We build flying demonstrators to order, each for a single customer. A developer of a passenger eVTOL flying car now wants unmanned craft at about one-third scale, with a cabin pod, a wing, four tilting rotors and wheels, to test hover, transition and taxiing.

1. Six craft a year. This is a premium product: flight behaviour comes before cost.
2. Carry 2 kg of test payload in the pod. Aim for a take-off mass of 50 kg.
3. Run at 52 V, which suits our chargers. Draw no more than 8.8 kW in hover, and hover for 10 minutes with a fifth of the charge left.
4. Give a peak thrust of at least 1.3 times the take-off weight.
5. Fly on the wing at 35 m/s. Tilt the rotors from hover to forward flight within 2 seconds. The rotors must hold their angle if power fails.
6. Losing one battery must not end the flight. A radio stop must still be able to cut all drive power.
7. Keep the full-size cabin's scaled section: 630 mm wide and 580 mm high.
8. Fit a bay 5 m wide, 3.6 m long and 1.9 m high with the rotors at any angle.
9. Taxi on paved ground at walking pace and turn inside an 11 m circle, rotors included. Take a landing at twice its weight.
10. Batteries are changed in the field without tools.
11. Cables to the rotors must not show.
12. It flies in dry weather only.
13. The maker is a prototype workshop used to sheet, tube, wood and plastics. It can't laminate composites, and six craft a year won't pay for hard dies.

The designer's answer:

**What it has to lift**

Without laminates the craft comes out heavy. I estimate 57 kg of pieces, 4 kg of cables and 2 kg of payload. That is 63 kg, or 618 N, and I size for it rather than for the 50 kg wanted.

Positions run aft from the front tilt axis. With the packs in the nose, the centre of mass lies at about 350 mm. The rear rotors stand at 1550, so they carry 350/1550 = 23%: 70 N each, against 239 N at each front rotor.

A 1400 mm rotor has 1.54 m² of disc. Ideal power is 1.90 kW in front and 0.30 kW behind. At 65% efficiency the shafts need 2.93 and 0.46 kW. All four, through motors and controllers at 87%, draw 2 × 3.39 / 0.87 = 7.8 kW. Rotors of 1240 mm would draw 7.8 × 1400/1240 = 8.8 kW and leave nothing for servos and avionics.

**Where the rotors go**

| Choice | Taken | Set aside, and why |
|---|---|---|
| Rear rotor support | Gull V-tail with level tips | Two booms from the wing at x = 1065 would run under the front discs, which reach in to x = 800. A straight V to the same rotors would lean their tilt axes 33° from the span |
| Thrust control | Collective pitch, 0 to 40° | Fixed pitch: at 35 m/s and 2130 rpm the inflow at three-quarter radius turns by atan(35/117) = 17° |
| Tilt drive | One inside each wing and tail tip | One motor and a cross shaft would need the spar's bore, which carries the cables toward the tips |
| Tilt gearing | Gearmotor beside the spindle | A gearbox in line would block the cables' way |

**The tilt joint starts from its cables**

Two 6.5 mm power leads and a 4 mm data cable lie side by side across 17.7 mm. They pass a nylon liner of 18.7 mm bore in a spindle of 20.5 mm bore, which leads to a 30 mm bearing seat. The bearings, 6906 and 6805, sit 100 mm apart.

At 1.5 times its hover load, the peak I expect, a front rotor lifts 358 N. The moment at the outer bearing is then 358 × 0.089 = 32 N m. The weakest section is the 25 mm step behind the wheel, with 26 N m and about 31 MPa, so the cables set the size, not strength.

The wheel has 42 teeth and the pinion 19. Their case is 73 mm high around the wheel. Inside its skins the wing offers 77.7 mm, which is why it is 79 thick on a 340 chord. The tail panels are 260 by 50 and grow to the wing's section at their tips to take the same drive.

**Spars and tail**

The main spar is a 45 × 1.5 tube. At the saddle the peak front thrust gives 358 × 1.384 = 496 N m, or 230 MPa on 2157 mm³. That is too near the yield of 6061, so this spar is 7075. In balance with that, the tail spars see about 105 × 1.05 = 110 N m, or 51 MPa, so 6061 serves and can be bent soft and then aged.

Stiffness governs the tail. I estimate 15 mm of movement at a rear nacelle under 100 N. The boom is 60 × 1, glued into a wall and three frames. The pod's shells are bonded to frames, spines and keels, so the tail cone works as a closed tube beside it.

**Rotor head**

Each blade weighs about 0.19 kg with its centre near 0.32 m. At the motors' 3200 rpm it would pull 0.19 × 0.32 × 335² = 6.8 kN. Peak thrust needs only 2130 × √1.5 = 2610 rpm, so the speed controllers are set to go no faster than 2800 rpm. The pull is then 0.19 × 0.32 × 293² = 5.2 kN, carried by a thrust bearing on a 12 mm shoulder screw. A bonded ferrule takes the two blade bolts, so they don't bear on wood. They press on its 1.5 mm wall, and on the grip's, with 5200 / (4 × 5 × 1.5) = 173 MPa, well under the yield of 6061.

A servo lifts a rod through the hollow motor shaft. The rod moves a grooved slider, and the slider turns a pin on each blade grip.

**Drives**

| Axis | Needs | Has |
|---|---|---|
| Front rotor | 2.93 kW at 2130 rpm: 13 N m | 16 N m, 22 peak |
| Rear rotor | 0.46 kW at 1150 rpm: 3.8 N m | 6 N m, 13 peak |
| Tilt | 7 N m to hold motor and head level, plus air loads | 25 N m, 60 peak, through 135 × 42/19 = 298:1 |
| Pitch, three blades | about 2 N m with counterweights, estimated | 2 × 14/7 = 4 N m |
| Control surfaces | up to 0.8 N m at 35 m/s | 2 N m |
| Steering | 2 × 0.8 × 178 N × 15 mm = 4.3 N m | 2 × 50/20 = 5 N m |

**Made six at a time**

| Pieces | Material | Process and what it asks |
|---|---|---|
| Pod shells, canopy, nacelle halves | ABS | Vacuum-formed; split so each draws off its core |
| Door glazing | Polycarbonate | Vacuum-formed |
| Fairings, elbows, tail panels, control surfaces, spinners | PA12 | Powder-printed; closed rooms need powder holes |
| Frames, floor, longerons, wing ribs | Plywood | Laser-cut flat, slotted together |
| Wing skins and tip covers, 0.4 mm | 6061 | Rolled; the section is therefore three arcs and a straight |
| Main spar | 7075 | Sawn tube, drilled in a jig |
| Boom, rear spar, tail spars | 6061 | Sawn; tail spars bent |
| Saddles, tail node, tip ribs, gear cases, hubs | 7075 | Milled |
| Spindles, grips, axles | 7075 | Turned |
| Tilt pinion | 42CrMo4 | Turned, hobbed, broached |
| Nacelle frames | 5052 | Laser-cut and folded |
| Blades | Beech | Routed between tabs |

Motors, gearboxes, servos, tyres, packs and most avionics are bought. The safety board and the tilt motors' driver boards are our own.

**Two packs, two stop loops**

Each 14-cell pack has its own 250 A fuse and contactor onto shared bus bars. Hover takes 8200/52 = 158 A, which one pack can give. Each contactor hangs on its own stop loop. One broken loop leaves one pack connected. With both open, rotors, tilt drives and servos lose their supply and the tilt brakes close.

Power leads run through the wing and tail ducts, enter the spars toward the tips and pass through the spindles with length to twist.

**On the ground**

The front wheels stand 570 mm apart. The rear pair, 120 apart, shares one steered leg that turns 25° each way. The wheelbase is 1295 mm.

**Building and reaching it**

The plywood frame goes together around the steering mount and the wired avionics tray. Then come the rear leg, boom and tail node, shells, front gear and power shelf. The finished wing drops on and takes four M8 bolts from above. Tail panels, nacelles, batteries and canopy follow.

Tip covers and upper elbows unscrew to reach the tilt drives. A taped hatch opens over the steering servo.

**Check against the brief**

| Target | Verdict |
|---|---|
| Six a year | Met: no hard dies |
| Cost | Not costed |
| 2 kg payload | Met for strength if the floor is birch with its face grain across: it rests on the floor's cross strips, and at twice its weight one alone would see 39 N × 184 mm / 4 / 80 mm³ = 22 MPa, against about 60. It has no fastening of its own: two straps, delivered with each craft, hold it through the windows beside them |
| 50 kg take-off mass | Missed: about 63 kg, the price of working without laminates. Question to the buyer: may an outside shop laminate wing and pod, or does 63 kg stand? An estimate of the saving must go with it, as 50 kg would need 13 kg off |
| 8.8 kW in hover | To be tested: 7.8 kW for the rotors and, taken as high as in transition, 24 V × 16 A = 0.4 kW for servos and avionics make 8.2 kW. That leaves 0.6 kW for added mass |
| 10 min with a fifth left | To be tested: 2184 Wh × 0.8 / 8.2 kW = 12.8 min |
| Thrust 1.3 × weight | To be tested; I expect about 1.5 |
| 35 m/s on the wing | To be tested: lift coefficient 618/(750 × 0.965) = 0.85 |
| Rotors tilted in 2 s | To be tested: 90° at 60°/s is 1.5 s; gaining flying speed takes longer |
| Angle held without power | To be tested: spring-applied brake on each tilt motor |
| One battery lost | Met for hover if a pack drops out: 158 A on a 250 A fuse. A shorted pack could blow both packs' fuses, and a short on the shared bus bars would still end the flight. Both stay open: reverse-current blocking and split bars have to be worked out before release |
| Radio stop | Met: two relays, one in each loop. The receiver has a 5 V regulator of its own on the safety board; fed by the flight controller, the stop would fail with it |
| Cabin section | Met: 630 × 580 |
| Bay | Met: 4.40 m wide; 3.27 m long with the rotors tilted back; 1.74 m at the highest blade tip |
| Taxiing at walking pace | To be tested: the wheels are undriven, so the tilted rotors pull the craft |
| 11 m turning circle | Met: 10.1 m over the rotors |
| Landing at twice the weight | Not yet met on the front pair alone; on all wheels, to be tested. The stub axle's M10 root would see 262 N × 89 mm = 23 N m, about 440 MPa if its joint opened, so it must stay clamped, with about 23 N m / 2.7 mm = 8.5 kN; the tightening torque has to be set. Without help from the crossbar a front leg of 5 mm would see 233 MPa, just under its yield. The leg is therefore 6 mm thick: 233 × (5/6)² = 162 MPa. That is level, on all wheels. On the front pair alone it would be 162 × 618/262 = 382 MPa, over the yield: leg and axle must be reworked for this, counting the crossbar |
| Batteries without tools | Met: finger catches, two thumb screws, keyed plugs |
| Rotor cables hidden | Met: they run inside pod, wing, tail and spindles, and the door glazing is dark |
| Dry weather | Met: this allows open, air-cooled motors |

Five more weak spots remain:

- The tail's first modes are estimated at 4 to 5 Hz. The controller must filter them, and a ground vibration test comes before flight.
- Tilted fully forward, the front blades pass only 765 − 700 = 65 mm above the ground. While the craft stands on its wheels, the controller must therefore run the rotors at no more than 30° of tilt; that limit has still to be set.
- Sideways steadiness on the ground is missed: the narrow rear track leaves only 156 mm of support to each side of the centre of mass, so the craft tips easily. A sprung skid under each half of the wing, inboard of the front disc, must catch it before a front nacelle's tail strikes the ground; height and load have to be worked out, and it costs mass and drag.
- The wheel brakes need power, so parking on a slope needs chocks. A set is delivered with each craft.
- The battery tray has one position and gives no trim. Each craft must be weighed on its wheels before flight, and ballast worked out if its balance is off.

The skids, payload straps, chocks, reworked front legs and axles, reverse-current blocking and split bus bars aren't in the model below yet, and it isn't released without them. The question about the mass goes to the buyer first, as the answer decides how wing and pod are made.

design.py (build123d, millimetres) builds the pieces and their assembly, and ends with product, the parts list, where each made piece names the folder of its shop programs. Its other words: bodies: what moves as one, the first standing still; joins: how the copies of a body hold; joints: a tree, each at 0 in the pose drawn; loops: pins that close a linkage; couples: gears, screws, belts and cables; rolls: how it runs on the floor; cables: drawn only; order: each copy with the way it comes from, and how far; show: about six seconds of the product at work; along: threaded on before the wire is fixed; limbs: a latch, tab or flap that bends as part of its piece; yearly: how many are made in a year; spec: the ratings, loads, sizes and flows of such a product; drives: what moves each axis; tools: tool points with their payload; balances: it walks, flies, swims or balances. Part 1 of 5:

FILE: design.py
"""Quad tilt-rotor eVTOL demonstrator. x runs along the span, y aft from the front tilt axis, z up."""
import functools
import math
from bisect import bisect
from collections import defaultdict

from build123d import *


# ---- Skeleton
FRONT_TIP = (1500, 0, 765)  # where a front nacelle's axis crosses its tilt axis
REAR_TIP = (1065, 1550, 1000)
INCIDENCE = 8  # of the wing and of the tail's level tips
TILT_BACK, TILT_FORWARD, OVERTRAVEL = 10, 90, 2  # from hover
PITCH_RANGE, HOVER_PITCH = 40, 4
THROW, STEER = 22, 25  # control surfaces and rear leg, each way
AXLE_Y, TRACK, REAR_AXLE_Y, REAR_TRACK = -395, 570, 900, 120
BOND, PRESS = 0.1, 0.02  # glue line; interference of dowels and bearing rings
TUBE_PLAY, SPIGOT_PLAY = 0.3, 0.5  # on the diameter: of seats that are glued round a drawn tube, and of spigots in its bore
LEAD_IN = 0.5  # chamfer on seats and spigots

# ---- Pod: y, half width, belly, crown, height of the widest line
POD = [(-982, 0, 505, 505, 505), (-945, 102, 388, 562, 505), (-850, 182, 314, 632, 505), (-700, 250, 268, 698, 505),
       (-420, 305, 240, 776, 505), (-120, 315, 234, 814, 505), (258, 285, 238, 800, 505), (880, 203, 276, 675, 490),
       (1400, 135, 334, 584, 470), (1780, 100, 370, 554, 464), (2040, 66, 402, 524, 464), (2110, 54, 414, 512, 464)]
FULL_ABOVE, FULL_BELOW = 2.1, 2.4  # 2 is an ellipse
NOSE_Y, WAIST_Z = POD[0][0], POD[0][4]
CABIN_Y, CONE_Y, BOOM_SEAM_Y, TAIL_Y, END_Y = -120, 258, 1001, 1725, 2100  # seams round the pod, and its end
END_DOME, SEAM = 50, 0.18  # SEAM: the glue line between two formed shells
SHOULDER_Z = 685  # seam under the wing root fairings
SHELL, CANOPY_WALL, PANE = 1, 1.5, 0.8
DOOR_EDGE = [(258, -715), (222, -600), (207, -470)]  # the door opening's edge in plan
DOOR_LAP = 14
LEG_SLOT = (147, 52, 76, 6)  # its middle in x, width, length, corner radius
RANGEFINDER_Y, RANGEFINDER_D = -470, 36
HAND_HOLE, HAND_HOLE_Y, HATCH_LAP, HATCH_TAPE = 120, 890, 10, 0.4  # over the steering servo
CATCH_Y, FINGER_HOLE, FINGER_Z = -480, 24, 16  # the canopy's catches, and the holes over the sill that reach them
PITOT_AT, PITOT_MAST, PITOT_TUBE = (-70, WAIST_Z), (8, 55), (4, 100)  # on the left flank: y and z; diameter and length

# ---- Wing: each side of its section is three rolled arcs (radius, angle) and a straight
WING_ARCS, WING_FLAT, WING_NOSE = [(18, 52), (85, 24), (260, 24.5)], 1, 103
WING_CHORD, WING_THICK, SKIN = 340, 79, 0.4
SKIN_ROOT, COLLAR_X = 262, 282
COLLAR = [(0, 12, 30), (120, 12, 26), (200, 6, 14), (250, 1, 3), (COLLAR_X, 0, 0)]  # x, flare at the nose, flare below
MAIN_SPAR, REAR_SPAR, REAR_SPAR_U = (45, 1.5), (20, 1), 97  # diameter and wall; u runs aft along the chord
DUCT_U, NOSE_DUCT_U, DUCT_D = 54, -56, 40
RIB_X, NOSE_RIB_X, RIB_T = (SKIN_ROOT + 2, 412, 560, 708), (955, 1050), 4
AILERON_X, AILERON_U = 860, 150
SURFACE_L, SURFACE_GAP, SURFACE_WALL, COVE_LIP = 372, 1.5, 0.9, 5  # ailerons and ruddervators
SERVO_SET_BACK = 11  # from the end of a surface's bay to the servo's ears
BAY_L = SURFACE_L + 2 * SURFACE_GAP
WING_PORTS, PORT_D = (1125, 1160, 1195), 16  # where the cables enter the spar
GROMMET = (12, 19, 1)  # bore, lip's diameter and thickness
COVER_X, COVER_POST_X, COVER_POST_D = 1241.5, (1280, 1368), 8  # the seam of the wing's tip covers, and their posts on each spar
SADDLE_X, SADDLE_W, SADDLE_BOLTS, SADDLE_FOOT = 108, 16, (-48, 130), 12
COVER_SCREWS = [(0, -70), (0, 0), (1, REAR_SPAR_U), (1, 175)]  # the spar that carries each pair, and its u
EDGE_WEDGE = (2.3, 0.45)  # half thickness at both ends of the wedge in the trailing edge

# ---- Gull V-tail: s runs along the spar from the apex
TAIL_APEX, TAIL_KNEE_X, TAIL_BEND_R = (0, 1900, 410), 765, 135
TAIL_CHORD, TAIL_THICK = 260, 50
TAIL_INCIDENCE = 5  # of the sloping panels, about their spars: they lift their share in cruise
TAIL_ROOT_S, TAIL_ELBOW_S = 175, 852
TAIL_SPAR, BOOM, BOOM_Z = (45, 1.5), (60, 1), 480
TAIL_DUCT_U, TAIL_DUCT_D, RUDDER_U = -42, 30, 84
TAIL_PORTS, LEAD_WAY_U = (660, 700, 770), 60
SOCKET_S, NODE_T, NODE_TOWER, TOWER_ROUND, TOWER_RUN_OUT = (22, 85), 51, (66, 138), 60, 10
SPAR_FOOT_S, NODE_PIN, NODE_PIN_Y, BOOM_NOTCH, BOOM_TAB = 26, 6, 1840, 16, 12  # pins, notches and a tab set the tail square
ELBOW_SCREWS, ELBOW_BOSS, ELBOW_SEAT = [(1, -62), (1, 100), (11, -87), (11, 165)], 9, 2  # station and u of each screw

# ---- Nacelle: z runs along it from the tilt axis, x outboard
NACELLE_R, TIP_GAP, NACELLE_WALL = 78, 3, 0.8
NACELLE = [(-495, 13, 20), (-440, 22, 15), (-340, 38, 9), (-230, 55, 5), (-110, 71, 1), (-5, NACELLE_R, 0), (105, NACELLE_R, 0), (183, 76, 0)]  # z, radius, shift
STUB_WING = [(-495, 140, 5), (-460, 166, 8), (-400, 178, 12), (-230, 189, 22), (-90, 196, 28), (20, 197, 30), (80, 192, 26), (115, 178, 17), (135, 140, 0)]  # z, reach, half thickness
STUB_BLEND, CUFF_R = 20, 24
NACELLE_RIB_Z, STUB_RIB_Z, STUB_SCREW_X, SEAM_SCREW_ANGLE, NACELLE_RIB_T, SEAM_LAND = (-420, -245, -70), 70, 120, 145, 1.6, 2.5
SEAM_HEAD = 0.05  # a flat screw head rides on its rim where the skin is hollow
SPINNER = [(188, 76), (240, 76), (310, 74), (370, 66), (410, 47), (435, 0)]  # z, radius; the motor's cooling air enters under it
BLADE_Z, ROTOR_R = 240, 700
BLADE = [(180, 54, 19, 22), (225, 72, 14, 17), (310, 68, 11.5, 9), (390, 61, 9.5, 4), (470, 54, 8, 0), (550, 47, 6, -3), (ROTOR_R, 40, 4.5, -5)]  # radius, chord, thickness, twist
BLADE_ROOT_R, BLADE_EDGE, SHANK_D = 75, 1.4, 23.8
PITCH_AXIS, CAMBER, CONING = 0.4, 0.02, 1  # shares of the chord; the blade rises by that angle, so that its pull offsets its lift

# ---- Undercarriage
TYRE_D, TYRE_W, RIM_D, RIM_W = 220, 65, 100, 48  # 2.50-4
AXLE_Z = TYRE_D / 2
LEG_FAIRING = [(44, 193, 20, 10), (52, 193, 62, 30), (75, 193, 106, 48), (110, 192, 124, 55), (170, 188, 128, 58), (220, 175, 134, 63), (260, 154, 148, 76), (310, 140, 170, 96)]  # z, x, chord, thickness
REAR_FAIRING = [(48, 0, 14, 8), (56, 0, 36, 22), (80, 0, 60, 36), (120, 0, 86, 42), (200, 0, 140, 44), (266, 0, 180, 46)]
CROSSBAR = (16, 4)
RIM_FLANGE, RIM_LIP, RIM_PCD, RIM_HUB, SPOKES, SPOKE_W, SPOKE_T = 118, 3, 90, 34, 5, 13, 6
RIM_WALL, VALVE_SLOT = 2, 11
WHEEL_BEARING, WHEEL_SEAT, AXLE_BODY = (12, 28, 8), 40, 16  # 6001
COVER_T = 2  # the rim's inner cover
LEG_T, LEG_W, LEG_X, LEG_KNEES, LEG_TOP, LEG_BEND_R = 6, 56, 190, (300, 165), 402, 24
LEG_BOLTS = [(y, z) for y in (-17, 17) for z in (354, 390)]
BACKING_T, BRAKE_D, BRAKE_T, ARMATURE_T, BRAKE_LEAD_Z = 8, 62, 20, 3, 132
COLUMN_D, COLUMN_BORE, COLUMN_PORT, STEER_BEARING = 28, 20, 33, (25, 37, 7)  # 6805
STEER_Z, STEER_BODY, STEER_FLANGE, STEER_PCD = (285, 370), 42, 62, 53
STEER_MODULE, STEER_TEETH, STEER_FACE, STEER_SERVO_ANGLE = 1.25, (50, 20), 8, 10
STEER_PLATE_X, STEER_PLATE_Z, STEER_WEB_Y, STEER_WEB_Z, STEER_TENON_Z = (-44, 60), 355, 36, (290, 384), 360
STEER_COMB, COMB_W, THICK_PLY = (-36, -12, 12, 36), 12, 6  # tenons of the plate and the deck
STEER_STOP_R, STEER_STOP_PIN = 25, (5, 24)

# ---- Plywood frame
PLY, FLOOR_Z, LONGERON_X, KEEL_Z = 4, 330, 120, 318
FLOOR_Y, SHELF_Z, DECK_Z, TOWER_Z = (-770, 998), 480, 708, 730
BOOM_WALL_Y, BOOM_FRAME_Y, CONE_FRAME_Y, TAIL_FRAME_Y, CRADLE_Y = 700, BOOM_SEAM_Y - 1, 1360, TAIL_Y - 1, -350  # middles of the plates
FLOOR_TENONS, SHELF_TENONS, DECK_TENONS, TENON = (-640, -470, -220, 70, 400, 620), (-70, 205), (-48, 130), 44
RING_W, SILL_W = 24, 24
PEG_YS, STIFFENER, STIFFENER_TENONS, STRINGER_DEPTH = (-800, -220), (280, 12), (200, 14), 9
PACK, PACK_X, PACK_Y = (105, 290, 96), 56, -660  # 14 cells, 21 Ah; in the nose they put the centre of mass ahead of the neutral point
TRAY_Y, TRAY_SCREW_Y, TONGUE, RAIL_X, STRAP = (-818, -458), -472, (80, 20), 96, (25, 1.5)
TEE_NUT = (6.5, 6.8, 17, 1.2)  # M5 x 8: barrel and its length, flange and its thickness
TRAY_HALF, TRAY_DRAW, TRAY_STOP_Y, STOP_TENON, FLOOR_NOSE = LONGERON_X - 1, 26, -821, (56, 80), (106, -830)
POWER_Y, POWER_HALF, POWER_SCREW_YS = (-424, -160), 108, (-410, -175)
WALL_TENONS, AFT_Z, CABIN_Z, NUT_PLATE = (392, 492), 540, 412, (23.8, 28)
CABLE_WINDOW = (70, 464, 48)  # beside the boom: x, z and diameter

# ---- Tilt drive: z runs outboard from the tip rib's outer face, x aft
TIP_TO_AXIS = NACELLE_R + TIP_GAP
WING_TIP_X, TAIL_TIP_X = FRONT_TIP[0] - TIP_TO_AXIS, REAR_TIP[0] - TIP_TO_AXIS
TILT_BEARING, BEARING_PITCH, OUTER_SEAT_Z = (30, 47, 9), 100, -12  # 6906
END_BEARING, PINION_BEARING = (25, 37, 7), (20, 32, 7)  # 6805, 6804
INNER_SEAT_Z = OUTER_SEAT_Z - BEARING_PITCH
TIP_RIB_T, TIP_RIB_WEB, TIP_RIB_WALL, TIP_BOSS = 5, 1.5, 2, 11
TIP_POCKETS = [(-95, -70), (-68, -41), (113, 155), (157, 195)]
TILT_MODULE, WHEEL_TEETH, PINION_TEETH, GEAR_FACE, GEARBOX_RATIO = 1.5, 42, 19, 14, 135
BACKLASH = 0.06  # off the teeth of each gear
PINION_U = TILT_MODULE * (WHEEL_TEETH + PINION_TEETH) / 2
GEAR_Z = OUTER_SEAT_Z - GEAR_FACE
CASE_FLOOR_Z, TUBE_FACE_Z, CASE_BACK_Z, CASE_WALL = -27, -33, -34.5, 2.5
CASE_SCREWS, CASE_DOWELS = [(-33, 22), (-33, -22), (66, 19), (66, -19)], [(31, 24), (31, -24)]
TUBE_D, TUBE_FLANGE, TUBE_PCD, SPAR_END_Z, TUBE_END_Z, SPAR_PIN_Z = 45, 59, 52, -122, -162, -152
SPINDLE_BORE, SPINDLE_NECK, SPINDLE_FLANGE, SPINDLE_PCD, FLANGE_Z = 20.5, 34, 70, 60, (20, 28)
SPINDLE_AF, SPACER_D, LINER_WALL, LINER_MOUTH = 26, 28.6, 0.8, 4
GEARBOX_D, GEARBOX_L, GEARBOX_PILOT, GEARBOX_PCD, GEARBOX_SHAFT = 42, 62, 22, 35, 12
TILT_MOTOR_L, TILT_BRAKE_L = 40, 18
STOP_R, STOP_PIN, STOP_PAD = 22, 6, 8
ENCODER_Z, ENCODER_D, READER_D = -48, 39, 8
DRIVER_BOARD, DRIVER_AT, BOARD_T, BOARD_INSET = (44, 78), (-56, -8, -93), 1.6, 4.5

# ---- Inside the nacelle and the rotor head
FRAME_T, FRAME_R, FRAME_HALF, FRAME_Z, FRAME_REACH, TAB_EDGE = 2, 2, 36.8, (-40, 157), (12, 32), 12
FRAME_X = FLANGE_Z[1] - TIP_TO_AXIS
FRAME_WINDOWS = [(-16, 22, 36), (-10, 72, 46)]  # x, z, diameter
POST_Z, POST_L, PAD_D = (105, -5), 35, 24
CLAMP_PLATE, TAB_WASHER = (64, 74, 3), (5.3, 15, 1)  # ISO 7093
PLATE_T, FRONT_MOTOR_D, REAR_MOTOR_D, MOTOR_H, MOTOR_PCD = 6, 140, 118, 58, 60
MOTOR_Z = FRAME_Z[1] + PLATE_T
MOTOR_TOP = MOTOR_Z + MOTOR_H
ESC, ESC_Z, ESC_PITCH = (24, 50, 72), 92, 56
ESC_X, ESC_FOOT = FRAME_X + FRAME_T + ESC[0] - 6, ESC_Z - ESC[2] / 2
HUB_AF, HUB_H, HUB_BORE, HUB_PCD, HUB_CLOCK, HUB_WINDOW = 70, 30, 36, 58, 80, (17, 11)
HUB_POCKETS = (12, 55, 54)  # diameter, bolt circle, first angle
BAFFLE_D, VANE_R, VANE_ANGLE, VENT, VENT_ANGLE, VENT_Z = 116, 47, 27, (26, 9), 42, 230  # the fan in the head cover
COVER_PCD, LUG_Z, BLADE_ANGLES = 100, BLADE_Z + 7, (0, 120, 240)
FEATHER_D, FEATHER_L, THRUST_BEARING, GRIP_BUSH = 12, 30, (12, 26, 9), (12, 14, 20)  # ISO 7379 shoulder screw, 51101
GRIP_D, GRIP_COLLAR, COLLAR_L, GRIP_BORE, GRIP_END, GRIP_FLATS, BLADE_BOLTS = 32, 38, 13, 27, 122, 30, (88, 111)
FEATHER_SHIM, BLADE_BOLT_HOLE = (10, 16, 0.5), 5.1  # DIN 988
WEIGHT_SEAT, WEIGHT_L, WEIGHT_STEM, WEIGHT_HEAD = 18, 42, 8, (14, 10)  # the counterweight stands square to the blade
CRANK_R, PITCH_CRANK_R, PIN_D, CRANK_PIN, PIN_PLAY = 14, 7, 4, (6, 40), 0.06
ROD_D, ROD_BUSH, SLIDER_BEARING, SLIDER_H = 8, (8, 10, 10), (6, 19, 6), (-7, 14)  # 626
PITCH_SERVO_X, PITCH_SERVO_Z, SERVO_SPACER, YOKE = -PITCH_CRANK_R, 128, (3.2, 6, 10), ((-8, 8), (-6, 6), (-6, 18))
ROD_FOOT, ROD_PIN_Z, CRANK_SCREW_L = 5, 12, 16
HINGE_BUSH = (4, 5.5, 4)

# ---- Servo, 20 mm class: the ears' underside lies on z = 0, the output on the z axis
SERVO_L, SERVO_W, SERVO_AX, SERVO_Z, SERVO_EARS, EAR_T = 40, 20, 10, (-27, 10), 55, 2.5
SERVO_HOLES, SPLINE_D, ARM_W, ARM_Z = (-34.5, 14.5), 6, 9, (12, 17)
PILOT, M3_CLEAR = 2.2, 3.4  # for 2.9 tapping screws in nylon, and for M3

# ---- Power shelf and avionics: size in plan and height of each unit
SAFETY_BOARD, SAFETY_AT, BOARD_LIFT = (140, 90), (0, 30), 5
REGULATOR, REGULATOR_AT = (12, 10, 10), (-42, -18)  # on the safety board: the radio's own 5 V
BUS_BAR, BUS_YS, BUS_BASE_T = (126, 15, 5), (-208, -240), 12  # the plus bar, then the minus bar
PACK_STUD, FEEDER_STUDS, FEEDER_FUSE = 11, (33, 55), (12, 30, 1)  # x of the studs, front then rear; the fuse's width, centres and tabs
LUG, PACK_LUG = (5, 10, 1.5, 8, 16), (6, 14, 3, 12, 22)  # screw, reach, palm's thickness, barrel's diameter and height
BUS_COVER_Z, BUS_COVER_T, BUS_POST_X = 23, 1.5, 58
NUT = {4: (7, 3.2), 5: (8, 4.7)}  # ISO 4032: across flats, height
CONTACTOR, CONTACTOR_AT = (44, 44, 50), (76, -300)
FUSE, FUSE_AT = (28, 64, 24), (76, -378)
CONVERTER, CONVERTER_AT = (36, 66, 18), (70, 140)
FEEDER_PLUG, FEEDER_XS, FEEDER_Y, POLE_PITCH = (25, 48, 14), (78, 105), -88, 13
ESC_PLUG = (12, 26, 12)
BACKUP, AUTOPILOT, RADIO, GNSS, ARMING, MASTER = (36, 72, 34), (45, 85, 24), (30, 50, 12), (50, 14), (24, 14, 30), (34, 26, 28)
EAR, UNIT_EAR_T = 10, 3  # mounting ears of the units
DRIVER_SOCKETS = {"bus in": (-6.5, 32), "bus out": (6.5, 32), "servo": (7.5, -35), "encoder": (-6, -35), "motor": (0, -22)}
SAFETY_SOCKETS = {"right front": (52, -36), "left front": (-52, -36), "right rear": (32, -36), "left rear": (-32, -36), "steering": (0, -38), "right coil": (15, -37), "left coil": (-15, -37),
                  "right supply": (61, 20), "left supply": (-61, 20), "backup": (43, 37), "right brake": (64, -4), "left brake": (-64, -4), "right stop": (22, 37), "left stop": (-22, 37), "autopilot": (0, 37), "receiver": (-42, -36)}


# ======== Shared features
BASE = (Align.CENTER, Align.CENTER, Align.MIN)
X, Y, Z = Vector(1, 0, 0), Vector(0, 1, 0), Vector(0, 0, 1)


def polar(r, angle):
    return r * math.cos(math.radians(angle)), r * math.sin(math.radians(angle))


def bolt_circle(d, count, start=0):
    return [polar(d / 2, start + 360 * k / count) for k in range(count)]


def spaced(a, b, count):
    return [a + (b - a) * k / (count - 1) for k in range(count)]


def faired(rows, t):
    """The other columns at t, on smooth curves through the rows that never overshoot them."""
    k = min(max(bisect([r[0] for r in rows], t) - 1, 0), len(rows) - 2)
    steps = [b[0] - a[0] for a, b in zip(rows, rows[1:])]
    h, f, values = steps[k], (t - rows[k][0]) / steps[k], []
    for i in range(1, len(rows[0])):
        rates = [(b[i] - a[i]) / d for a, b, d in zip(rows, rows[1:], steps)]
        inner = [3 * (c + d) / ((c + 2 * d) / p + (2 * c + d) / q) if p * q > 0 else 0 for p, q, c, d in zip(rates, rates[1:], steps, steps[1:])]
        p, q = [rates[0], *inner, rates[-1]][k:k + 2]
        values.append((1 + 2 * f) * (1 - f) ** 2 * rows[k][i] + f * (1 - f) ** 2 * h * p + f * f * (3 - 2 * f) * rows[k + 1][i] + f * f * (f - 1) * h * q)
    return values


def inside(sizes, t, wall):
    """What is left of sizes(t) behind a wall that is measured square to the surface."""
    reached = [[v - across for v in sizes(t + along)] for across, along in (polar(wall, a) for a in range(-90, 91, 5 if wall else 180))]
    return [min(column) for column in zip(*reached)]


def arch(points):
    """A face under a smooth curve, closed by a straight line."""
    return Face(Wire([Edge.make_spline([Vector(p) for p in points], parameters=list(range(len(points)))), Edge.make_line(points[-1], points[0])]))


def hoop(points):
    """A face inside a smooth closed curve."""
    return Face(Wire([Edge.make_spline([Vector(p) for p in points], periodic=True, parameters=list(range(len(points) + 1)))]))


def band(one, other):
    """A face between two smooth curves."""
    sides = [Edge.make_spline([Vector(p) for p in side]) for side in (one, other[::-1])]
    return Face(Wire([sides[0], Edge.make_line(one[-1], other[-1]), sides[1], Edge.make_line(other[0], one[0])]))


def block(xs, ys, zs, mode=Mode.ADD):
    with Locations((min(xs), min(ys), min(zs))):
        Box(*(abs(b - a) for a, b in (xs, ys, zs)), align=Align.MIN, mode=mode)


def boss(d, zs, places=((0, 0),), plane=Plane.XY, mode=Mode.ADD):
    with Locations(*[plane.location * Pos(x, y, min(zs)) for x, y in places]):
        Cylinder(d / 2, abs(zs[1] - zs[0]), align=BASE, mode=mode)


def bore(d, zs, places=((0, 0),), plane=Plane.XY):
    boss(d, zs, places, plane, Mode.SUBTRACT)


def other_hand(part, about=Plane.YZ):
    with BuildPart() as twin:
        add(part)
        mirror(about=about, mode=Mode.REPLACE)
    return twin.part


def contour(steps, hollow=False, lead=LEAD_IN):
    """Points (r, z) of steps (diameter, from, to) along z, with a lead-in on each edge that stands out."""
    points, way = [], -1 if hollow else 1
    for k, (d, z0, z1) in enumerate(steps):
        for z, near, ahead in ((z0, k - 1, 1), (z1, k + 1, -1)):
            drop = way * (d - steps[near][0]) / 2 if 0 <= near < len(steps) else lead
            c = lead if drop > lead + 0.05 else drop * bool(lead)
            points += [(d / 2 - way * c, z), (d / 2, z + ahead * c)][::ahead] if c > 0 else [(d / 2, z)]
    return [p for p, q in zip(points, [None] + points) if q is None or math.dist(p, q) > 1e-6]


def turned(outer, inner=(), lead=LEAD_IN):
    """Revolves stepped diameters about z, round a stepped bore that runs through."""
    core = contour(inner, True, lead) if inner else [(0, outer[0][1]), (0, outer[-1][2])]
    with BuildSketch(Plane.XZ) as half:
        Polygon(*contour(outer, False, lead), *core[::-1], align=None)
    revolve(half.sketch.faces(), Axis.Z)


# ======== Pod
POD_BY_ROOT = [(math.sqrt(y - NOSE_Y), half, -belly, crown, mid) for y, half, belly, crown, mid in POD]


def pod_lines(y):
    return faired(POD_BY_ROOT, math.sqrt(max(y - NOSE_Y, 0)))


@functools.cache
def pod_row(y, wall=0):
    half, depth, crown, _ = inside(pod_lines, y, wall)
    return half, -depth, crown, pod_lines(y)[3]


def pod_point(y, angle, wall=0, shrink=1):
    """On the pod's section at y; the angle rises from +x."""
    half, belly, crown, mid = pod_row(y, wall)
    c, s = polar(1, angle)
    full, high = (FULL_ABOVE, crown - mid) if s > 0 else (FULL_BELOW, mid - belly)
    r = shrink * (abs(c) ** full + abs(s) ** full) ** (-1 / full)
    return half * r * c, y, mid + high * r * s


def pod_stations(y0, y1, wall, past):
    first, last = max(y0 - past, NOSE_Y + wall + 0.1), y1 + past
    crowded = [first + (last - first) * (1 - polar(1, a)[0]) / (1 - polar(1, 165)[0]) for a in spaced(0, 165, 29)]  # toward the nose and the cabin frame
    return crowded if y0 == NOSE_Y else spaced(first, last, 5 + round((y1 - y0) / 150))


@functools.cache
def pod_body(y0, y1, facing, wall=0):
    """The half of the pod that faces that angle. With a wall: the room inside it, which runs past its edges."""
    sweep, past = (100, 8) if wall else (90, 0)
    stations = pod_stations(y0, y1, wall, past)
    with BuildPart() as body:
        loft([arch([pod_point(y, a, wall) for a in spaced(facing - sweep, facing + sweep, 21 if wall else 19)]) for y in stations])
    return body.part


def catch_plane(side):
    """On the inner edge of the canopy's sill; X points outboard."""
    behind, here, ahead = (pod_row(CATCH_Y + step, SHELL + SILL_W)[0] for step in (10, 0, -10))
    return Plane((side * here, CATCH_Y, WAIST_Z + RIB_T), (side * 20, ahead - behind, 0), Z)


def finger_way(side):
    return Plane(catch_plane(side).origin + Z * FINGER_Z, Z, catch_plane(side).x_dir)


def make_canopy():
    with BuildPart() as canopy:
        add(pod_body(NOSE_Y, CABIN_Y, 90))
        add(pod_body(NOSE_Y, CABIN_Y, 90, CANOPY_WALL), mode=Mode.SUBTRACT)
        block((-400, 400), (NOSE_Y - 1, CABIN_Y - PLY / 2 - 0.5), (WAIST_Z + 0.3, 900), Mode.INTERSECT)
        for side in (1, -1):  # a finger in each frees the catches and lifts the canopy
            bore(FINGER_HOLE, (0, 2 * SILL_W), plane=finger_way(side))
    return canopy.part


LEAF, LEAF_LEAN, CATCH_PLAY, BARB, CATCH_POST = (3, 22, 44), 7, 0.3, (2.5, 10), 4  # the leaf's thickness, width and height over the sill; the barb's reach and ramp
BARB_Z, CATCH_SWING = -2 * RIB_T - CATCH_PLAY, 4


def make_canopy_catch():
    (thick, wide, high), face, gate = LEAF, -CATCH_PLAY, FINGER_HOLE / 2 + 1
    with BuildPart() as catch:  # the leaf hangs from outboard of its barb, so lift on the canopy draws the barb further under the sill
        block((2, 13), (-gate - CATCH_POST, gate + CATCH_POST), (0, high + 6))
        block((2, 18), (-gate - 3 * CATCH_POST, gate + 3 * CATCH_POST), (0, 2))
        block((0, 20), (-gate, gate), (0, high), Mode.SUBTRACT)
        with BuildSketch(Plane.XZ):
            Polygon((face + LEAF_LEAN, high), (face + LEAF_LEAN - thick, high), (face - thick, 3), (face - thick, BARB_Z - BARB[1]), (face - 0.7, BARB_Z - BARB[1]),
                    (BARB[0], BARB_Z - 1), (BARB[0], BARB_Z), (face, BARB_Z), (face, 3), align=None)
        extrude(amount=wide / 2, both=True)
    return catch.part


def door_opening():
    (x0, y0), _, (x1, y1) = DOOR_EDGE
    with BuildSketch() as plan:
        with BuildLine():
            ThreePointArc(*DOOR_EDGE)
            Polyline((x1, y1), (x1, 0), (400, 0), (400, y0), (x0, y0))
        make_face()
        mirror(about=Plane.YZ)
    return plan.sketch


def belly_openings():
    x, wide, long, corner = LEG_SLOT
    with BuildSketch() as plan:
        with Locations((x, AXLE_Y), (-x, AXLE_Y)):
            RectangleRounded(wide, long, corner)
        with Locations((0, RANGEFINDER_Y)):
            Circle(RANGEFINDER_D / 2 + BOND)
    return plan.sketch


def make_cabin_tub():
    with BuildPart() as tub:
        add(pod_body(NOSE_Y, CABIN_Y - BOND, 270))
        add(pod_body(NOSE_Y, CABIN_Y, 270, SHELL), mode=Mode.SUBTRACT)
        extrude(door_opening(), WAIST_Z + 1, dir=Z, mode=Mode.SUBTRACT)
        extrude(belly_openings(), WAIST_Z, dir=Z, mode=Mode.SUBTRACT)
    return tub.part


@functools.cache
def make_door_glazing():
    with BuildPart() as pane:  # bonded behind the tub's edge
        add(pod_body(DOOR_EDGE[0][1] - 20, CABIN_Y, 0, SHELL + BOND))
        add(pod_body(DOOR_EDGE[0][1] - 30, CABIN_Y + 10, 0, SHELL + BOND + PANE), mode=Mode.SUBTRACT)
        block((DOOR_EDGE[2][0] - DOOR_LAP, 400), (DOOR_EDGE[0][1], CABIN_Y - 4), (0, WAIST_Z - 5), Mode.INTERSECT)
    return pane.part


def flank(y0, y1, top=900):
    add(pod_body(y0 + SEAM / 2, y1 - SEAM / 2, 0))
    add(pod_body(y0, y1, 0, SHELL), mode=Mode.SUBTRACT)
    block((SEAM / 2, 400), (y0 - 1, y1 + 1), (0, top), Mode.INTERSECT)


@functools.cache
def make_side_shell():
    with BuildPart() as shell:
        flank(CABIN_Y, CONE_Y, SHOULDER_Z)
    return shell.part


@functools.cache
def make_cone_shell():
    with BuildPart() as shell:
        flank(CONE_Y, BOOM_SEAM_Y)
        bore(COLUMN_PORT, (0, FLOOR_Z), [(0, REAR_AXLE_Y)])
        bore(HAND_HOLE, (WAIST_Z, 900), [(0, HAND_HOLE_Y)])
    return shell.part


def make_hatch():
    sections, reach = [], HAND_HOLE / 2 + HATCH_LAP
    for y in spaced(HAND_HOLE_Y - reach - 10, HAND_HOLE_Y + reach + 10, 5):
        inner, outer = ([Vector(pod_point(y, a)) + Z * lift for a in spaced(60, 120, 9)] for lift in (HATCH_TAPE, HATCH_TAPE + SHELL))
        sections.append(band(inner, outer))
    with BuildPart() as hatch:
        loft(sections)
        boss(2 * reach, (AFT_Z, 900), [(0, HAND_HOLE_Y)], mode=Mode.INTERSECT)
    return hatch.part


@functools.cache
def make_boom_shell():
    with BuildPart() as shell:  # the tail cone is formed in two lengths
        flank(BOOM_SEAM_Y, TAIL_Y)
    return shell.part


# ======== Wing
def wing_side(wall=0):
    """One side of the section, inside by wall: its nose, three points of each arc, and the heading of the straight."""
    at, heading, arcs = Vector(wall - WING_NOSE, 0), 90, []
    for radius, angle in WING_ARCS:
        centre = at + Vector(polar(WING_FLAT, heading)) - Vector(polar(radius - wall, heading + 90))
        arcs.append([centre + Vector(polar(radius - wall, heading + 90 - angle * f)) for f in (0, 0.5, 1)])
        at, heading = arcs[-1][2], heading - angle
    return Vector(wall - WING_NOSE, 0), arcs, heading


def wing_tail(wall, half):
    """Where the straight has come down to that half thickness."""
    _, arcs, heading = wing_side(wall)
    return arcs[-1][2] + Vector(polar((arcs[-1][2].Y - half) / math.sin(math.radians(-heading)), heading))


def wing_edges(wall, end):
    at, arcs, _ = wing_side(wall)
    with BuildLine() as side:
        for arc in arcs:
            Line(at, arc[0])
            ThreePointArc(*arc)
            at = arc[2]
        Line(at, end)
    return side.edges()


def wing_section(wall=0, half=1):
    """The whole section inside by wall, cut off where half of it is that thick."""
    end = wing_tail(wall, half)
    with BuildSketch() as section:
        with BuildLine():
            add(wing_edges(wall, end))
            Line(end, (end.X, 0))
            mirror(about=Plane.XZ)
        make_face()
    return section.sketch


def foil(chord=WING_CHORD, thick=WING_THICK, wall=0, edge=0.7):
    """Points on one side of the wing's section, from nose to tail, stretched to that chord and thickness and inside by wall."""
    nose, arcs, last = wing_side()
    ku, kv = chord / WING_CHORD, thick / WING_THICK
    marks, heading = [(nose, 90)], 90
    for arc, (radius, angle), count in zip(arcs, WING_ARCS, (4, 3, 4)):
        centre = arc[0] - Vector(polar(radius, heading + 90))
        for f in spaced(0, 1, count + 1)[1:]:
            turn = heading - angle * f ** 1.25
            marks.append((centre + Vector(polar(radius, turn + 90)), turn))
        heading -= angle
    points = []
    for at, turn in marks:
        c, s = polar(1, turn)
        points.append(Vector(at.X * ku, at.Y * kv) + Vector(s * kv, -c * ku).normalized() * wall)
    end = Vector(points[-1].X + (points[-1].Y - edge) * ku / kv / math.tan(math.radians(-last)), edge)
    return points + [points[-1] + (end - points[-1]) * f for f in (0.2, 0.44, 0.71, 1)]


def foil_face(plane, upper, lower):
    """A face on that plane between the points of two sides."""
    sides = [[plane.from_local_coords((p.X, way * p.Y)) for p in side] for side, way in ((upper, 1), (lower, -1))]
    return arch(sides[0][::-1] + sides[1][1:])


def half_thickness(u, chord=WING_CHORD, thick=WING_THICK):
    """Of the section's straight part, at u."""
    a, b = foil(chord, thick)[-2:]
    return a.Y + (b.Y - a.Y) * (u - a.X) / (b.X - a.X)


def span_plane(tip, side=1, x=0):
    """X runs aft along the chord, Z outboard along the tilt axis."""
    return Plane((side * x, *tip[1:]), (0, *polar(1, -INCIDENCE)), (side, 0, 0))


def collar_body(wall):
    sections = []
    for x in spaced(20 + wall, COLLAR_X + wall, 7):
        ahead, below = faired(COLLAR, min(x, COLLAR_X))
        sides = [foil(WING_CHORD, WING_THICK + 2 * more, wall - SHELL - 2 * BOND, 2 - 1.5 * wall) for more in (0, below)]
        sides = [[Vector(p.X * (1 + ahead / WING_NOSE * (p.X < 0)), p.Y) for p in side] for side in sides]
        if not wall:
            sides = [side[:-1] + [side[-1] + Vector(4, -0.7)] for side in sides]
        sections.append(foil_face(span_plane(FRONT_TIP, 1, x), *sides))
    with BuildPart() as body:
        loft(sections)
    return body.part


@functools.cache
def make_root_fairing():
    with BuildPart() as fairing:  # the pod's crown, flaring out into the wing
        add(pod_body(CABIN_Y + 0.3, CONE_Y - 0.3, 90))
        add(collar_body(0))
        add(pod_body(CABIN_Y, CONE_Y, 90, SHELL), mode=Mode.SUBTRACT)
        add(collar_body(SHELL), mode=Mode.SUBTRACT)
        block((BOND / 2, 400), (CABIN_Y - 1, CONE_Y + 1), (SHOULDER_Z + 0.3, 900), Mode.INTERSECT)
        bore(16, (FRONT_TIP[2], 900), [(SADDLE_X, y) for y in SADDLE_BOLTS])  # ways for the wing bolts
    return fairing.part


def skin_section(x):
    inner_end = wing_tail(SKIN, 0.03)
    outer_end = inner_end + Vector(polar(SKIN, wing_side()[2] + 90))
    with BuildSketch(Plane.XY.offset(x)) as section:
        with BuildLine():
            add(wing_edges(0, outer_end) + wing_edges(SKIN, inner_end))
            Line(wing_side()[0], wing_side(SKIN)[0])
            Line(outer_end, inner_end)
        make_face()
    return section.sketch


def cover_seat(spar, u, way=1):
    """Where a screw into the main (0) or rear (1) spar's post meets a tip cover; Z points out of the wing, from the chord at u."""
    _, arcs, heading = wing_side()
    k, axis = 1 if u < 0 else 2, X * u
    radius = WING_ARCS[k][0]
    centre = arcs[k][2] - Vector(polar(radius, 180 - sum(angle for _, angle in WING_ARCS[:k + 1])))
    out = Vector(polar(1, 90 + heading)) if spar else (axis - centre).normalized()
    reach, out = (centre - axis).dot(out) + radius, Vector(out.X, way * out.Y)
    return Plane(axis + out * reach + Z * COVER_POST_X[spar], Z, out)


SKIN_SPAN, COVER_SPAN = (SKIN_ROOT, COVER_X - 0.2), (COVER_X + 0.2, WING_TIP_X)
STRIP_SPAN, STRIP_WALLS = (SKIN_ROOT, WING_TIP_X - TIP_RIB_T - 1), (SKIN + BOND / 2, 2 * SKIN + BOND / 2)


@functools.cache
def make_tip_cover():
    with BuildPart() as cover:  # comes off for the tilt drive, its board and the aileron's servo
        extrude(skin_section(COVER_SPAN[0]), COVER_SPAN[1] - COVER_SPAN[0], dir=Z)
        for screw in COVER_SCREWS:
            bore(3.2, (-2, 2), plane=cover_seat(*screw))
    return cover.part


@functools.cache
def make_wing_skin():
    with BuildPart() as skin:
        extrude(skin_section(SKIN_SPAN[0]), SKIN_SPAN[1] - SKIN_SPAN[0], dir=Z)
        block((AILERON_U - COVE_LIP, WING_CHORD), (-1, WING_THICK), (AILERON_X, AILERON_X + BAY_L), Mode.SUBTRACT)
    return skin.part


def nose_section(outer, inner):
    """Between two walls, round the first arc of both sides."""
    with BuildSketch() as section:
        with BuildLine():
            for wall in (outer, inner):
                nose, arcs, _ = wing_side(wall)
                Line(nose, arcs[0][0])
                ThreePointArc(*arcs[0])
            Line(*(wing_side(wall)[1][0][2] for wall in (outer, inner)))
            mirror(about=Plane.XZ)
        make_face()
    return section.sketch


def make_nose_strip():
    with BuildPart() as strip:  # laps both skins from inside, and so closes the wing's torsion box
        extrude(Pos(Z=STRIP_SPAN[0]) * nose_section(*STRIP_WALLS), STRIP_SPAN[1] - STRIP_SPAN[0], dir=Z)
    return strip.part


def make_edge_wedge():
    ends = [wing_tail(SKIN + BOND / 2, half) for half in EDGE_WEDGE]
    with BuildSketch() as section:  # both skins are glued to it, between two ribs
        Polygon(*[(p.X, -p.Y) for p in ends], *[(p.X, p.Y) for p in ends[::-1]], align=None)
    return plate(section.sketch, RIB_X[1] - RIB_X[0] - RIB_T - 2 * BOND)


def nose_radius(u, chord, thick):
    return round(half_thickness(u, chord, thick) - 1.4, 1)


def control_surface(u, chord, thick):
    """z is the hinge; the servo's arm lies in the end at z = 0, the hinge pin in the other."""
    r, tail = nose_radius(u, chord, thick), foil(chord, thick)[-1] - Vector(u, 0)
    shoulder = polar(r, 80)
    with BuildPart() as surface:
        with BuildSketch() as section:
            with BuildLine():
                ThreePointArc(shoulder, (-r, 0), (shoulder[0], -shoulder[1]))
                Polyline(shoulder, tail, (tail.X, -tail.Y), (shoulder[0], -shoulder[1]))
            make_face()
        extrude(amount=SURFACE_L, dir=Z)
        with BuildSketch(Plane.XY.offset(8)):
            add(section.sketch)
            offset(amount=-SURFACE_WALL, kind=Kind.INTERSECTION)
        extrude(amount=SURFACE_L - 20, dir=Z, mode=Mode.SUBTRACT)
        with BuildSketch():
            with Locations((CRANK_R / 2, 0)):
                SlotCenterToCenter(CRANK_R, ARM_W + 2 * BOND)
        extrude(amount=ARM_Z[1] - SERVO_SET_BACK - SURFACE_GAP, mode=Mode.SUBTRACT)
        bore(PIN_D + BOND, (SURFACE_L - 10, SURFACE_L))
        bore(8, (0, SURFACE_L), [(32, 0)])  # lets the powder out
    return surface.part


def make_aileron():
    return control_surface(AILERON_U, WING_CHORD, WING_THICK)


def make_ruddervator():
    return control_surface(RUDDER_U, TAIL_CHORD, TAIL_THICK)


# ======== Tail
def tail_plane(side=1, s=0):
    """X runs aft along the chord, Z up the spar."""
    along = (Vector(side * TAIL_KNEE_X, *REAR_TIP[1:]) - Vector(TAIL_APEX)).normalized()
    level, (c, drop) = (Y - along * along.Y).normalized(), polar(1, TAIL_INCIDENCE)
    return Plane(Vector(TAIL_APEX) + along * s, level * c - along.cross(level) * (side * drop), along)


def tail_section(z, wall=0):
    side = foil(TAIL_CHORD, TAIL_THICK, wall)
    return foil_face(Plane.XY.offset(z), side, side)


def tail_bores(zs, plane=Plane.XY):
    bore(TAIL_SPAR[0] + TUBE_PLAY, zs, plane=plane)
    bore(TAIL_DUCT_D, zs, [(TAIL_DUCT_U, 0)], plane)


def tail_end_body(wall):
    dome = END_Y - END_DOME
    stations = [(y, 1) for y in spaced(TAIL_Y + BOND - 4 * wall, dome - 20, 11)]
    stations += [(dome + (END_DOME - wall) * s, c) for c, s in (polar(1, a) for a in (0, 18, 35, 50, 64, 76, 86))]
    root = [(tail_plane(1, s), foil(TAIL_CHORD, TAIL_THICK + flare, wall)) for s, flare in ((50, 34), (95, 16), (135, 4), (TAIL_ROOT_S - BOND - 4 * bool(wall), 0))]
    with BuildPart() as body:
        loft([arch([pod_point(y, a, wall, shrink) for a in spaced(-110 - 8 * wall, 110 + 8 * wall, 19)]) for y, shrink in stations])
        loft([foil_face(plane, side, side) for plane, side in root])
    return body.part


@functools.cache
def make_tail_end():
    with BuildPart() as end:  # half of the cone's end, with the root of a tail panel
        add(tail_end_body(0))
        add(tail_end_body(SHELL), mode=Mode.SUBTRACT)
        block((BOND / 2, 400), (TAIL_Y - 9, END_Y + 9), (0, 900), Mode.INTERSECT)
        tail_bores((-6, 1), tail_plane(1, TAIL_ROOT_S))
        bore(HINGE_BUSH[1] + BOND, (-6, 1), [(RUDDER_U, 0)], tail_plane(1, TAIL_ROOT_S))
    return end.part


def make_inner_tail_panel():
    r = nose_radius(RUDDER_U, TAIL_CHORD, TAIL_THICK)
    with BuildPart() as rooms:
        for z in (2, BAY_L / 2 + 1):
            extrude(tail_section(z, SHELL), BAY_L / 2 - 3, dir=Z)
        block((RUDDER_U - r - 2.5, TAIL_CHORD), (-40, 40), (0, BAY_L), Mode.SUBTRACT)
    with BuildPart() as panel:
        extrude(tail_section(0), BAY_L, dir=Z)
        add(rooms.part, mode=Mode.SUBTRACT)
        block((RUDDER_U - COVE_LIP, TAIL_CHORD), (-40, 40), (0, BAY_L), Mode.SUBTRACT)
        bore(2 * r + 2, (0, BAY_L), [(RUDDER_U, 0)])  # cove for the ruddervator
        tail_bores((0, BAY_L))
    return panel.part


def servo_seat(u, zs, pilot):
    block((u + SERVO_AX - SERVO_L - 0.3, u + SERVO_AX + 0.3), (-SERVO_W / 2 - 0.3, SERVO_W / 2 + 0.3), zs, Mode.SUBTRACT)
    bore(pilot, zs, [(u + x, 0) for x in SERVO_HOLES])


def make_outer_tail_panel():
    length, rib = TAIL_ELBOW_S - TAIL_ROOT_S - BAY_L - BOND, (SERVO_SET_BACK - EAR_T - 7, SERVO_SET_BACK - EAR_T)
    servo_u = RUDDER_U + SERVO_AX - SERVO_L / 2
    with BuildPart() as panel:
        extrude(tail_section(0), length, dir=Z)
        for z0, z1 in ((0, rib[0]), (rib[1], length - 2)):
            extrude(tail_section(z0, SHELL), z1 - z0, dir=Z, mode=Mode.SUBTRACT)
        tail_bores((0, length))
        for us in ((TAIL_DUCT_U, 0), (servo_u - SERVO_EARS / 2 - 0.3, servo_u + SERVO_EARS / 2 + 0.3)):  # ways for the laid cables and for the servo
            block(us, (-SERVO_W / 2 - 0.3, SERVO_W / 2 + 0.3), (length - 2, length), Mode.SUBTRACT)
        servo_seat(RUDDER_U, rib, PILOT)
    return panel.part


def elbow_stations():
    """Plane, chord and thickness of the sections from the sloping panel round to the level tip."""
    start, tip = tail_plane(1, TAIL_ELBOW_S), span_plane(REAR_TIP, 1, TAIL_TIP_X - 2 * TIP_BOSS)
    knee, stations = Vector(TAIL_KNEE_X, *REAR_TIP[1:]), []
    sweep = math.asin(-start.z_dir.Y)
    for f in spaced(0, 1, 13):
        b, c = knee + (start.origin - knee) * 0.1, knee + (tip.origin - knee) * 0.1
        at = start.origin * (1 - f) ** 3 + b * (3 * f * (1 - f) ** 2) + c * (3 * f * f * (1 - f)) + tip.origin * f ** 3
        way = (b - start.origin) * (1 - f) ** 2 + (c - b) * (2 * f * (1 - f)) + (tip.origin - c) * f * f
        along = Vector(way.X, 0, way.Z).normalized()
        grown, squared = (g * g * (3 - 2 * g) for g in (min(f / 0.75, 1), f))
        skew, lift = sweep * (1 - squared), math.radians(TAIL_INCIDENCE + (INCIDENCE - TAIL_INCIDENCE) * grown)
        aft = (Y * math.cos(skew) + along * math.sin(skew)) * math.cos(lift) - along.cross(Y) * math.sin(lift)
        plane = Plane(at, aft, along * math.cos(skew) - Y * math.sin(skew))
        stations.append((plane, TAIL_CHORD + (WING_CHORD - TAIL_CHORD) * grown, TAIL_THICK + (WING_THICK - TAIL_THICK) * grown, (SHELL - SKIN + BOND / 2) * grown))
    return stations + [(span_plane(REAR_TIP, 1, x), *stations[-1][1:]) for x in (TAIL_TIP_X - TIP_BOSS, TAIL_TIP_X)]


def elbow_seats(side=1):
    """On the parting face of the two elbow skins; Z points down."""
    planes, flip = [station[0] for station in elbow_stations()], lambda v: (side * v.X, v.Y, v.Z)
    return [Plane(flip(planes[k].origin + planes[k].x_dir * u), flip(planes[k].x_dir), flip(-planes[k].y_dir)) for k, u in ELBOW_SCREWS]


def elbow_bosses(way):
    sides = [(plane, foil(chord, thick, SHELL / 2 - swell)) for plane, chord, thick, swell in elbow_stations()]
    with BuildPart() as bosses:
        for seat in elbow_seats():
            boss(ELBOW_BOSS, (-way * BOND / 2, -way * WING_THICK / 2), plane=seat)
        loft([foil_face(plane, side, side) for plane, side in sides], mode=Mode.INTERSECT)
    return bosses.part


def tail_elbow(way):
    """The upper (1) or lower (-1) skin of the gull's bend. They close round the tilt drive; the upper one comes off."""
    sections = []
    for plane, chord, thick, swell in elbow_stations():
        outer, inner = foil(chord, thick, -swell, 0.9), foil(chord, thick, SHELL - swell, 0)
        outer, inner, (corner,) = ([plane.from_local_coords((p.X, way * max(p.Y, BOND / 2))) for p in side] for side in (outer, inner, [Vector(outer[-1].X + 3, 0)]))
        outer[-1] += plane.x_dir * 3
        curves = [Edge.make_spline(side, parameters=list(range(len(side)))) for side in (outer, inner[::-1])]
        sections.append(Face(Wire([curves[0], Edge.make_line(outer[-1], corner), Edge.make_line(corner, inner[-1]), curves[1], Edge.make_line(inner[0], outer[0])])))
    with BuildPart() as elbow:
        loft(sections)
        add(elbow_bosses(way))
        for seat in elbow_seats():
            for d, zs in [(PILOT, (-9, 0))] if way > 0 else [(3.2, (0, ELBOW_SEAT)), (6.2, (ELBOW_SEAT, WING_THICK / 2))]:
                bore(d, zs, plane=seat)
    return elbow.part


@functools.cache
def make_upper_elbow():
    return tail_elbow(1)


@functools.cache
def make_lower_elbow():
    return tail_elbow(-1)


# ======== Nacelle skin, spinner and blades
STUB_NOSE = STUB_WING[-1][0]
STUB_BY_ROOT = [(math.sqrt(STUB_NOSE - z), reach, half) for z, reach, half in STUB_WING[::-1]]
SPINNER_BY_ROOT = [(math.sqrt(SPINNER[-1][0] - z), r) for z, r in SPINNER[::-1]]


@functools.cache
def nacelle_body(wall=0):
    """The nacelle with its stub wing and the cuff round the spindle; it runs past both ends."""
    low, high = NACELLE[0][0] - 8 - wall, NACELLE[-1][0] + 8 + wall
    rings, slices = [], []
    for z in spaced(low, high, 19):
        (r,) = inside(lambda t: faired(NACELLE, t)[:1], z, wall)
        rings.append(hoop([(faired(NACELLE, z)[1] + x, y, z) for x, y in bolt_circle(2 * r, 20)]))
    for angle in spaced(1.4, 150, 29):
        z = STUB_NOSE - wall - (STUB_NOSE - wall - low) * (1 - polar(1, angle)[0]) / (1 - polar(1, 150)[0])
        reach, half = inside(lambda t: faired(STUB_BY_ROOT, math.sqrt(max(STUB_NOSE - t, 0))), z, wall)
        taper = 0.2 * (1 + min(wall / half, 0.5))
        side = [(20 + (reach - 2 * half - 20) * f, half * (1 - taper * f * f)) for f in (0, 0.35, 0.65, 0.87)]
        side += [(reach - 2 * half + 2 * c, (1 - taper) * s) for c, s in (polar(half, a) for a in (80, 55, 34, 16))]
        slices.append(arch([(x, y, z) for x, y in side] + [(reach, 0, z)] + [(x, -y, z) for x, y in side[::-1]]))
    with BuildPart() as body:
        loft(rings)
        loft(slices)
        fillet([e for e in body.edges(Select.NEW) if e.length > (high - low) / 2], STUB_BLEND + wall)
        boss(2 * (CUFF_R - wall), (-NACELLE_R - 10 - wall, -NACELLE_R / 2), plane=Plane.YZ)
    return body.part


def stub_sizes(z):
    return faired(STUB_BY_ROOT, math.sqrt(STUB_NOSE - z))


def on_nacelle(angle, z):
    r, shift = faired(NACELLE, z)
    return Vector(*polar(r, angle), z) + X * shift


def on_stub(x, z):
    reach, half = stub_sizes(z)
    return Vector(x, half * (1 - 0.2 * ((x - 20) / (reach - 2 * half - 20)) ** 2), z)


def seam_seats(ribs, way=1):
    """Where the screws into those ribs meet a half's skin; Z points out of it."""
    seats = []
    for surface, at, z in [(on_stub, STUB_SCREW_X, z) for z in ribs] + [(on_nacelle, SEAM_SCREW_ANGLE, z) for z in ribs if z in NACELLE_RIB_Z[1:]]:
        point, out = surface(at, z), (surface(at + 1, z) - surface(at - 1, z)).cross(surface(at, z + 1) - surface(at, z - 1))
        point, out = (Vector(v.X, way * v.Y, v.Z) for v in (point, out * out.Y))
        seats.append(Plane(point, z_dir=out))
    return seats


@functools.cache
def make_nacelle_half():
    with BuildPart() as half:
        add(nacelle_body())
        add(nacelle_body(NACELLE_WALL), mode=Mode.SUBTRACT)
        block((-NACELLE_R - 1, 300), (BOND, 100), (NACELLE[0][0], NACELLE[-1][0]), Mode.INTERSECT)  # the open tail lets the cooling air in
        bore(4.5, (0, 100), [(z, 0) for z in POST_Z], Plane.ZX)
        for seat in seam_seats((*NACELLE_RIB_Z, STUB_RIB_Z)):
            bore(3.2, (-3, 2), plane=seat)
    return half.part


def fit_to_nacelle(ribs):
    """Gives the ribs their screw bosses, and cuts all to the inside of the skins."""
    seats = seam_seats(ribs) + seam_seats(ribs, -1)
    for seat in seats:
        boss(6.5, (-8.5, 0), plane=seat)
    add(nacelle_body(NACELLE_WALL + BOND), mode=Mode.INTERSECT)
    for seat in seats:
        bore(PILOT, (-7.3, 0), plane=seat)


def stub_edge(zs):
    """The land under the seam along the stub wing's edge."""
    return Plane.XZ * band(*([(stub_sizes(z)[0] + more, z) for z in spaced(*zs, 12)] for more in (-5, 3)))


def make_nacelle_ribs():
    ends = NACELLE_RIB_Z[0] - 5, NACELLE_RIB_Z[-1] + 5
    with BuildPart() as ribs:  # both halves are screwed to them, and so make one closed shell
        for z in NACELLE_RIB_Z:
            (r, shift), half = faired(NACELLE, z), on_stub(STUB_SCREW_X, z).Y - 6
            with BuildSketch(Plane.XY.offset(z)):
                patch((-100, 220), (-100, 100))
                holes(2 * r - 14, [(shift, 0)])
                patch((shift + r, STUB_SCREW_X - 5), (-half, half), half / 2, Mode.SUBTRACT)
            extrude(amount=NACELLE_RIB_T / 2, both=True)
        inboard = Plane.XZ * band(*([(on_nacelle(180, z).X + more, z) for z in spaced(*ends, 12)] for more in (3, -3)))
        for land in (inboard, stub_edge(ends)):
            extrude(land, SEAM_LAND, both=True)
        fit_to_nacelle(NACELLE_RIB_Z)
    return ribs.part

def make_stub_rib():
    half = on_stub(STUB_SCREW_X, STUB_RIB_Z).Y - 6
    with BuildPart() as rib:  # closes the stub wing's nose
        with BuildSketch(Plane.XY.offset(STUB_RIB_Z)):
            patch((NACELLE_R + STUB_BLEND, 220), (-50, 50))
            patch((NACELLE_R + STUB_BLEND + 5, STUB_SCREW_X - 5), (-half, half), 5, Mode.SUBTRACT)
        extrude(amount=NACELLE_RIB_T / 2, both=True)
        extrude(stub_edge((NACELLE_RIB_Z[-1] + 10, STUB_RIB_Z + 40)), SEAM_LAND, both=True)
        fit_to_nacelle([STUB_RIB_Z])
    return rib.part


def make_post_pad():
    foot = FRAME_HALF + POST_L
    with BuildPart() as pad:  # spreads a post's load in the skin
        add(make_ring(4.5, PAD_D, NACELLE_R - foot))
        boss(2 * (NACELLE_R - NACELLE_WALL - 2.5 * BOND), (-PAD_D, PAD_D), [(0, -foot)], Plane.YZ, Mode.INTERSECT)
    return pad.part


def spinner_body(wall=0):
    tip = SPINNER[-1][0]
    with BuildPart() as body:
        for s in spaced(math.sqrt(tip - BLADE_Z), 0.2, 17):
            z = tip - wall - s * s
            with BuildSketch(Plane.XY.offset(z)):
                Circle(*inside(lambda t: faired(SPINNER_BY_ROOT, math.sqrt(max(tip - t, 0))), z, wall))
        loft()
    return body.part.rotate(Axis.Z, 30)


def radial_plane(angle, z=BLADE_Z):
    """Z points out from the rotor's axis, Y up."""
    return Plane((0, 0, z), (*polar(1, angle + 90), 0), (*polar(1, angle), 0))


def make_spinner():
    with BuildPart() as spinner:
        add(spinner_body())
        add(spinner_body(NACELLE_WALL), mode=Mode.SUBTRACT)
        for angle in BLADE_ANGLES:
            bore(GRIP_COLLAR + 1, (0, 100), plane=radial_plane(angle))
            bore(3.2, (0, 100), plane=radial_plane(angle + 60, LUG_Z))
    return spinner.part


def make_head_cover():
    r = SPINNER[1][1]
    with BuildPart() as lug:  # an arm onto the motor's bell, and a lug that rises into the spinner
        block((COVER_PCD / 2 - 7, r - 0.9), (-9, 9), (MOTOR_TOP, MOTOR_TOP + 3))
        block((r - 9, r - 0.9), (-5, 5), (MOTOR_TOP, BLADE_Z))
        block((r - 9, r - NACELLE_WALL - 0.5), (-5, 5), (BLADE_Z, LUG_Z + 5))
        bore(3.4, (MOTOR_TOP, BLADE_Z), [(COVER_PCD / 2, 0)])
        bore(PILOT, (r - 10, r), plane=radial_plane(0, LUG_Z))
    with BuildPart() as vane:
        block((VANE_R, r - SHELL / 2), (-0.6, 0.6), (MOTOR_TOP, BLADE_Z - 1))
    with BuildPart() as cover:  # its floor and vanes draw air up through the motor and throw it out of the vents
        pipe((2 * r, SHELL), (SPINNER[0][0], BLADE_Z))
        add(Pos(Z=MOTOR_TOP) * make_ring(BAFFLE_D, 2 * r - SHELL, SHELL))
        with PolarLocations(0, 3, 60):
            add(lug.part)
        for angle in BLADE_ANGLES:
            bore(GRIP_COLLAR + 1, (0, 100), plane=radial_plane(angle))
            with Locations(Rot(Z=angle)):
                block((0, 100), (-8, 8), (MOTOR_TOP - SHELL, BLADE_Z), Mode.SUBTRACT)
            for way in (1, -1):
                add(vane.part, rotation=(0, 0, angle + way * VANE_ANGLE))
                with BuildSketch(radial_plane(angle + way * VENT_ANGLE, VENT_Z).offset(r - 4)):
                    SlotOverall(*VENT)
                extrude(amount=5, mode=Mode.SUBTRACT)
    return cover.part


def blade_section(r, chord, thick, twist, formed):
    """Round when formed is 0, a cambered aerofoil with its nose toward +y when it is 1."""
    points = []
    for angle in range(180, 540, 15):
        c, s = polar(1, angle)
        f = (1 - c) / 2
        half = 5 * thick * (0.2969 * math.sqrt(f) - 0.126 * f - 0.3516 * f ** 2 + 0.2843 * f ** 3 - 0.1036 * f ** 4)  # NACA four-digit
        half += BLADE_EDGE / 2 * f * min(4 * abs(s), 1)
        y, z = chord * (PITCH_AXIS - f), math.copysign(half, s) + CAMBER * chord * (4 * f * (1 - f) - 0.7)
        points.append(Vector(r, y * formed + c * chord / 2 * (1 - formed), z * formed + s * thick / 2 * (1 - formed)).rotate(Axis.X, twist))
    return hoop([p + Z * polar(r - GRIP_END - 2, CONING)[1] for p in points])


@functools.cache
def make_blade():
    rows = [*[(r, SHANK_D, SHANK_D, BLADE[0][3], 0) for r in (BLADE_ROOT_R, GRIP_END + 2)], (*BLADE[0], 0.7), *[(*row, 1) for row in BLADE[1:]]]
    with BuildPart() as blade:
        loft([blade_section(r, *faired(rows, r)) for r in (rows[1][0] + (ROTOR_R - rows[1][0]) * f ** 1.6 for f in spaced(0, 1, 21))])
        extrude(blade.faces().sort_by(Axis.X)[0], rows[1][0] - BLADE_ROOT_R, dir=-X)
        bore(BLADE_BOLT_HOLE, (-20, 20), [(r, 0) for r in BLADE_BOLTS])
    return blade.part


# ======== Leg fairings
def strut_body(rows, wall=0):
    """A streamlined strut along z, blunt toward -y."""
    sections = []
    for f in spaced(0, 1, 16):
        z = rows[0][0] + 2 * wall + (rows[-1][0] - rows[0][0] - wall) * f ** 1.7
        x, chord, thick = faired(rows, z)
        half_chord, half_thick = inside(lambda t: [v / 2 for v in faired(rows, t)[1:]], z, 1.15 * wall)
        sections.append(hoop([(x + half_thick * s * (1 - 0.16 * c), half_chord * c + 0.06 * chord, z) for c, s in bolt_circle(2, 16)]))
    with BuildPart() as body:
        loft(sections)
    return body.part


@functools.cache
def make_leg_fairing():
    with BuildPart() as fairing:
        add(strut_body(LEG_FAIRING))
        add(strut_body(LEG_FAIRING, SHELL), mode=Mode.SUBTRACT)
        with Locations((0, -AXLE_Y, -BOND)):
            add(pod_body(AXLE_Y - 150, AXLE_Y + 150, 270), mode=Mode.SUBTRACT)
        bore(CROSSBAR[0] + 2 * BOND, (100, 300), [(0, AXLE_Z)], Plane.YZ)
        bore(6, (LEG_X, 300), [(0, BRAKE_LEAD_Z)], Plane.YZ)
    return fairing.part
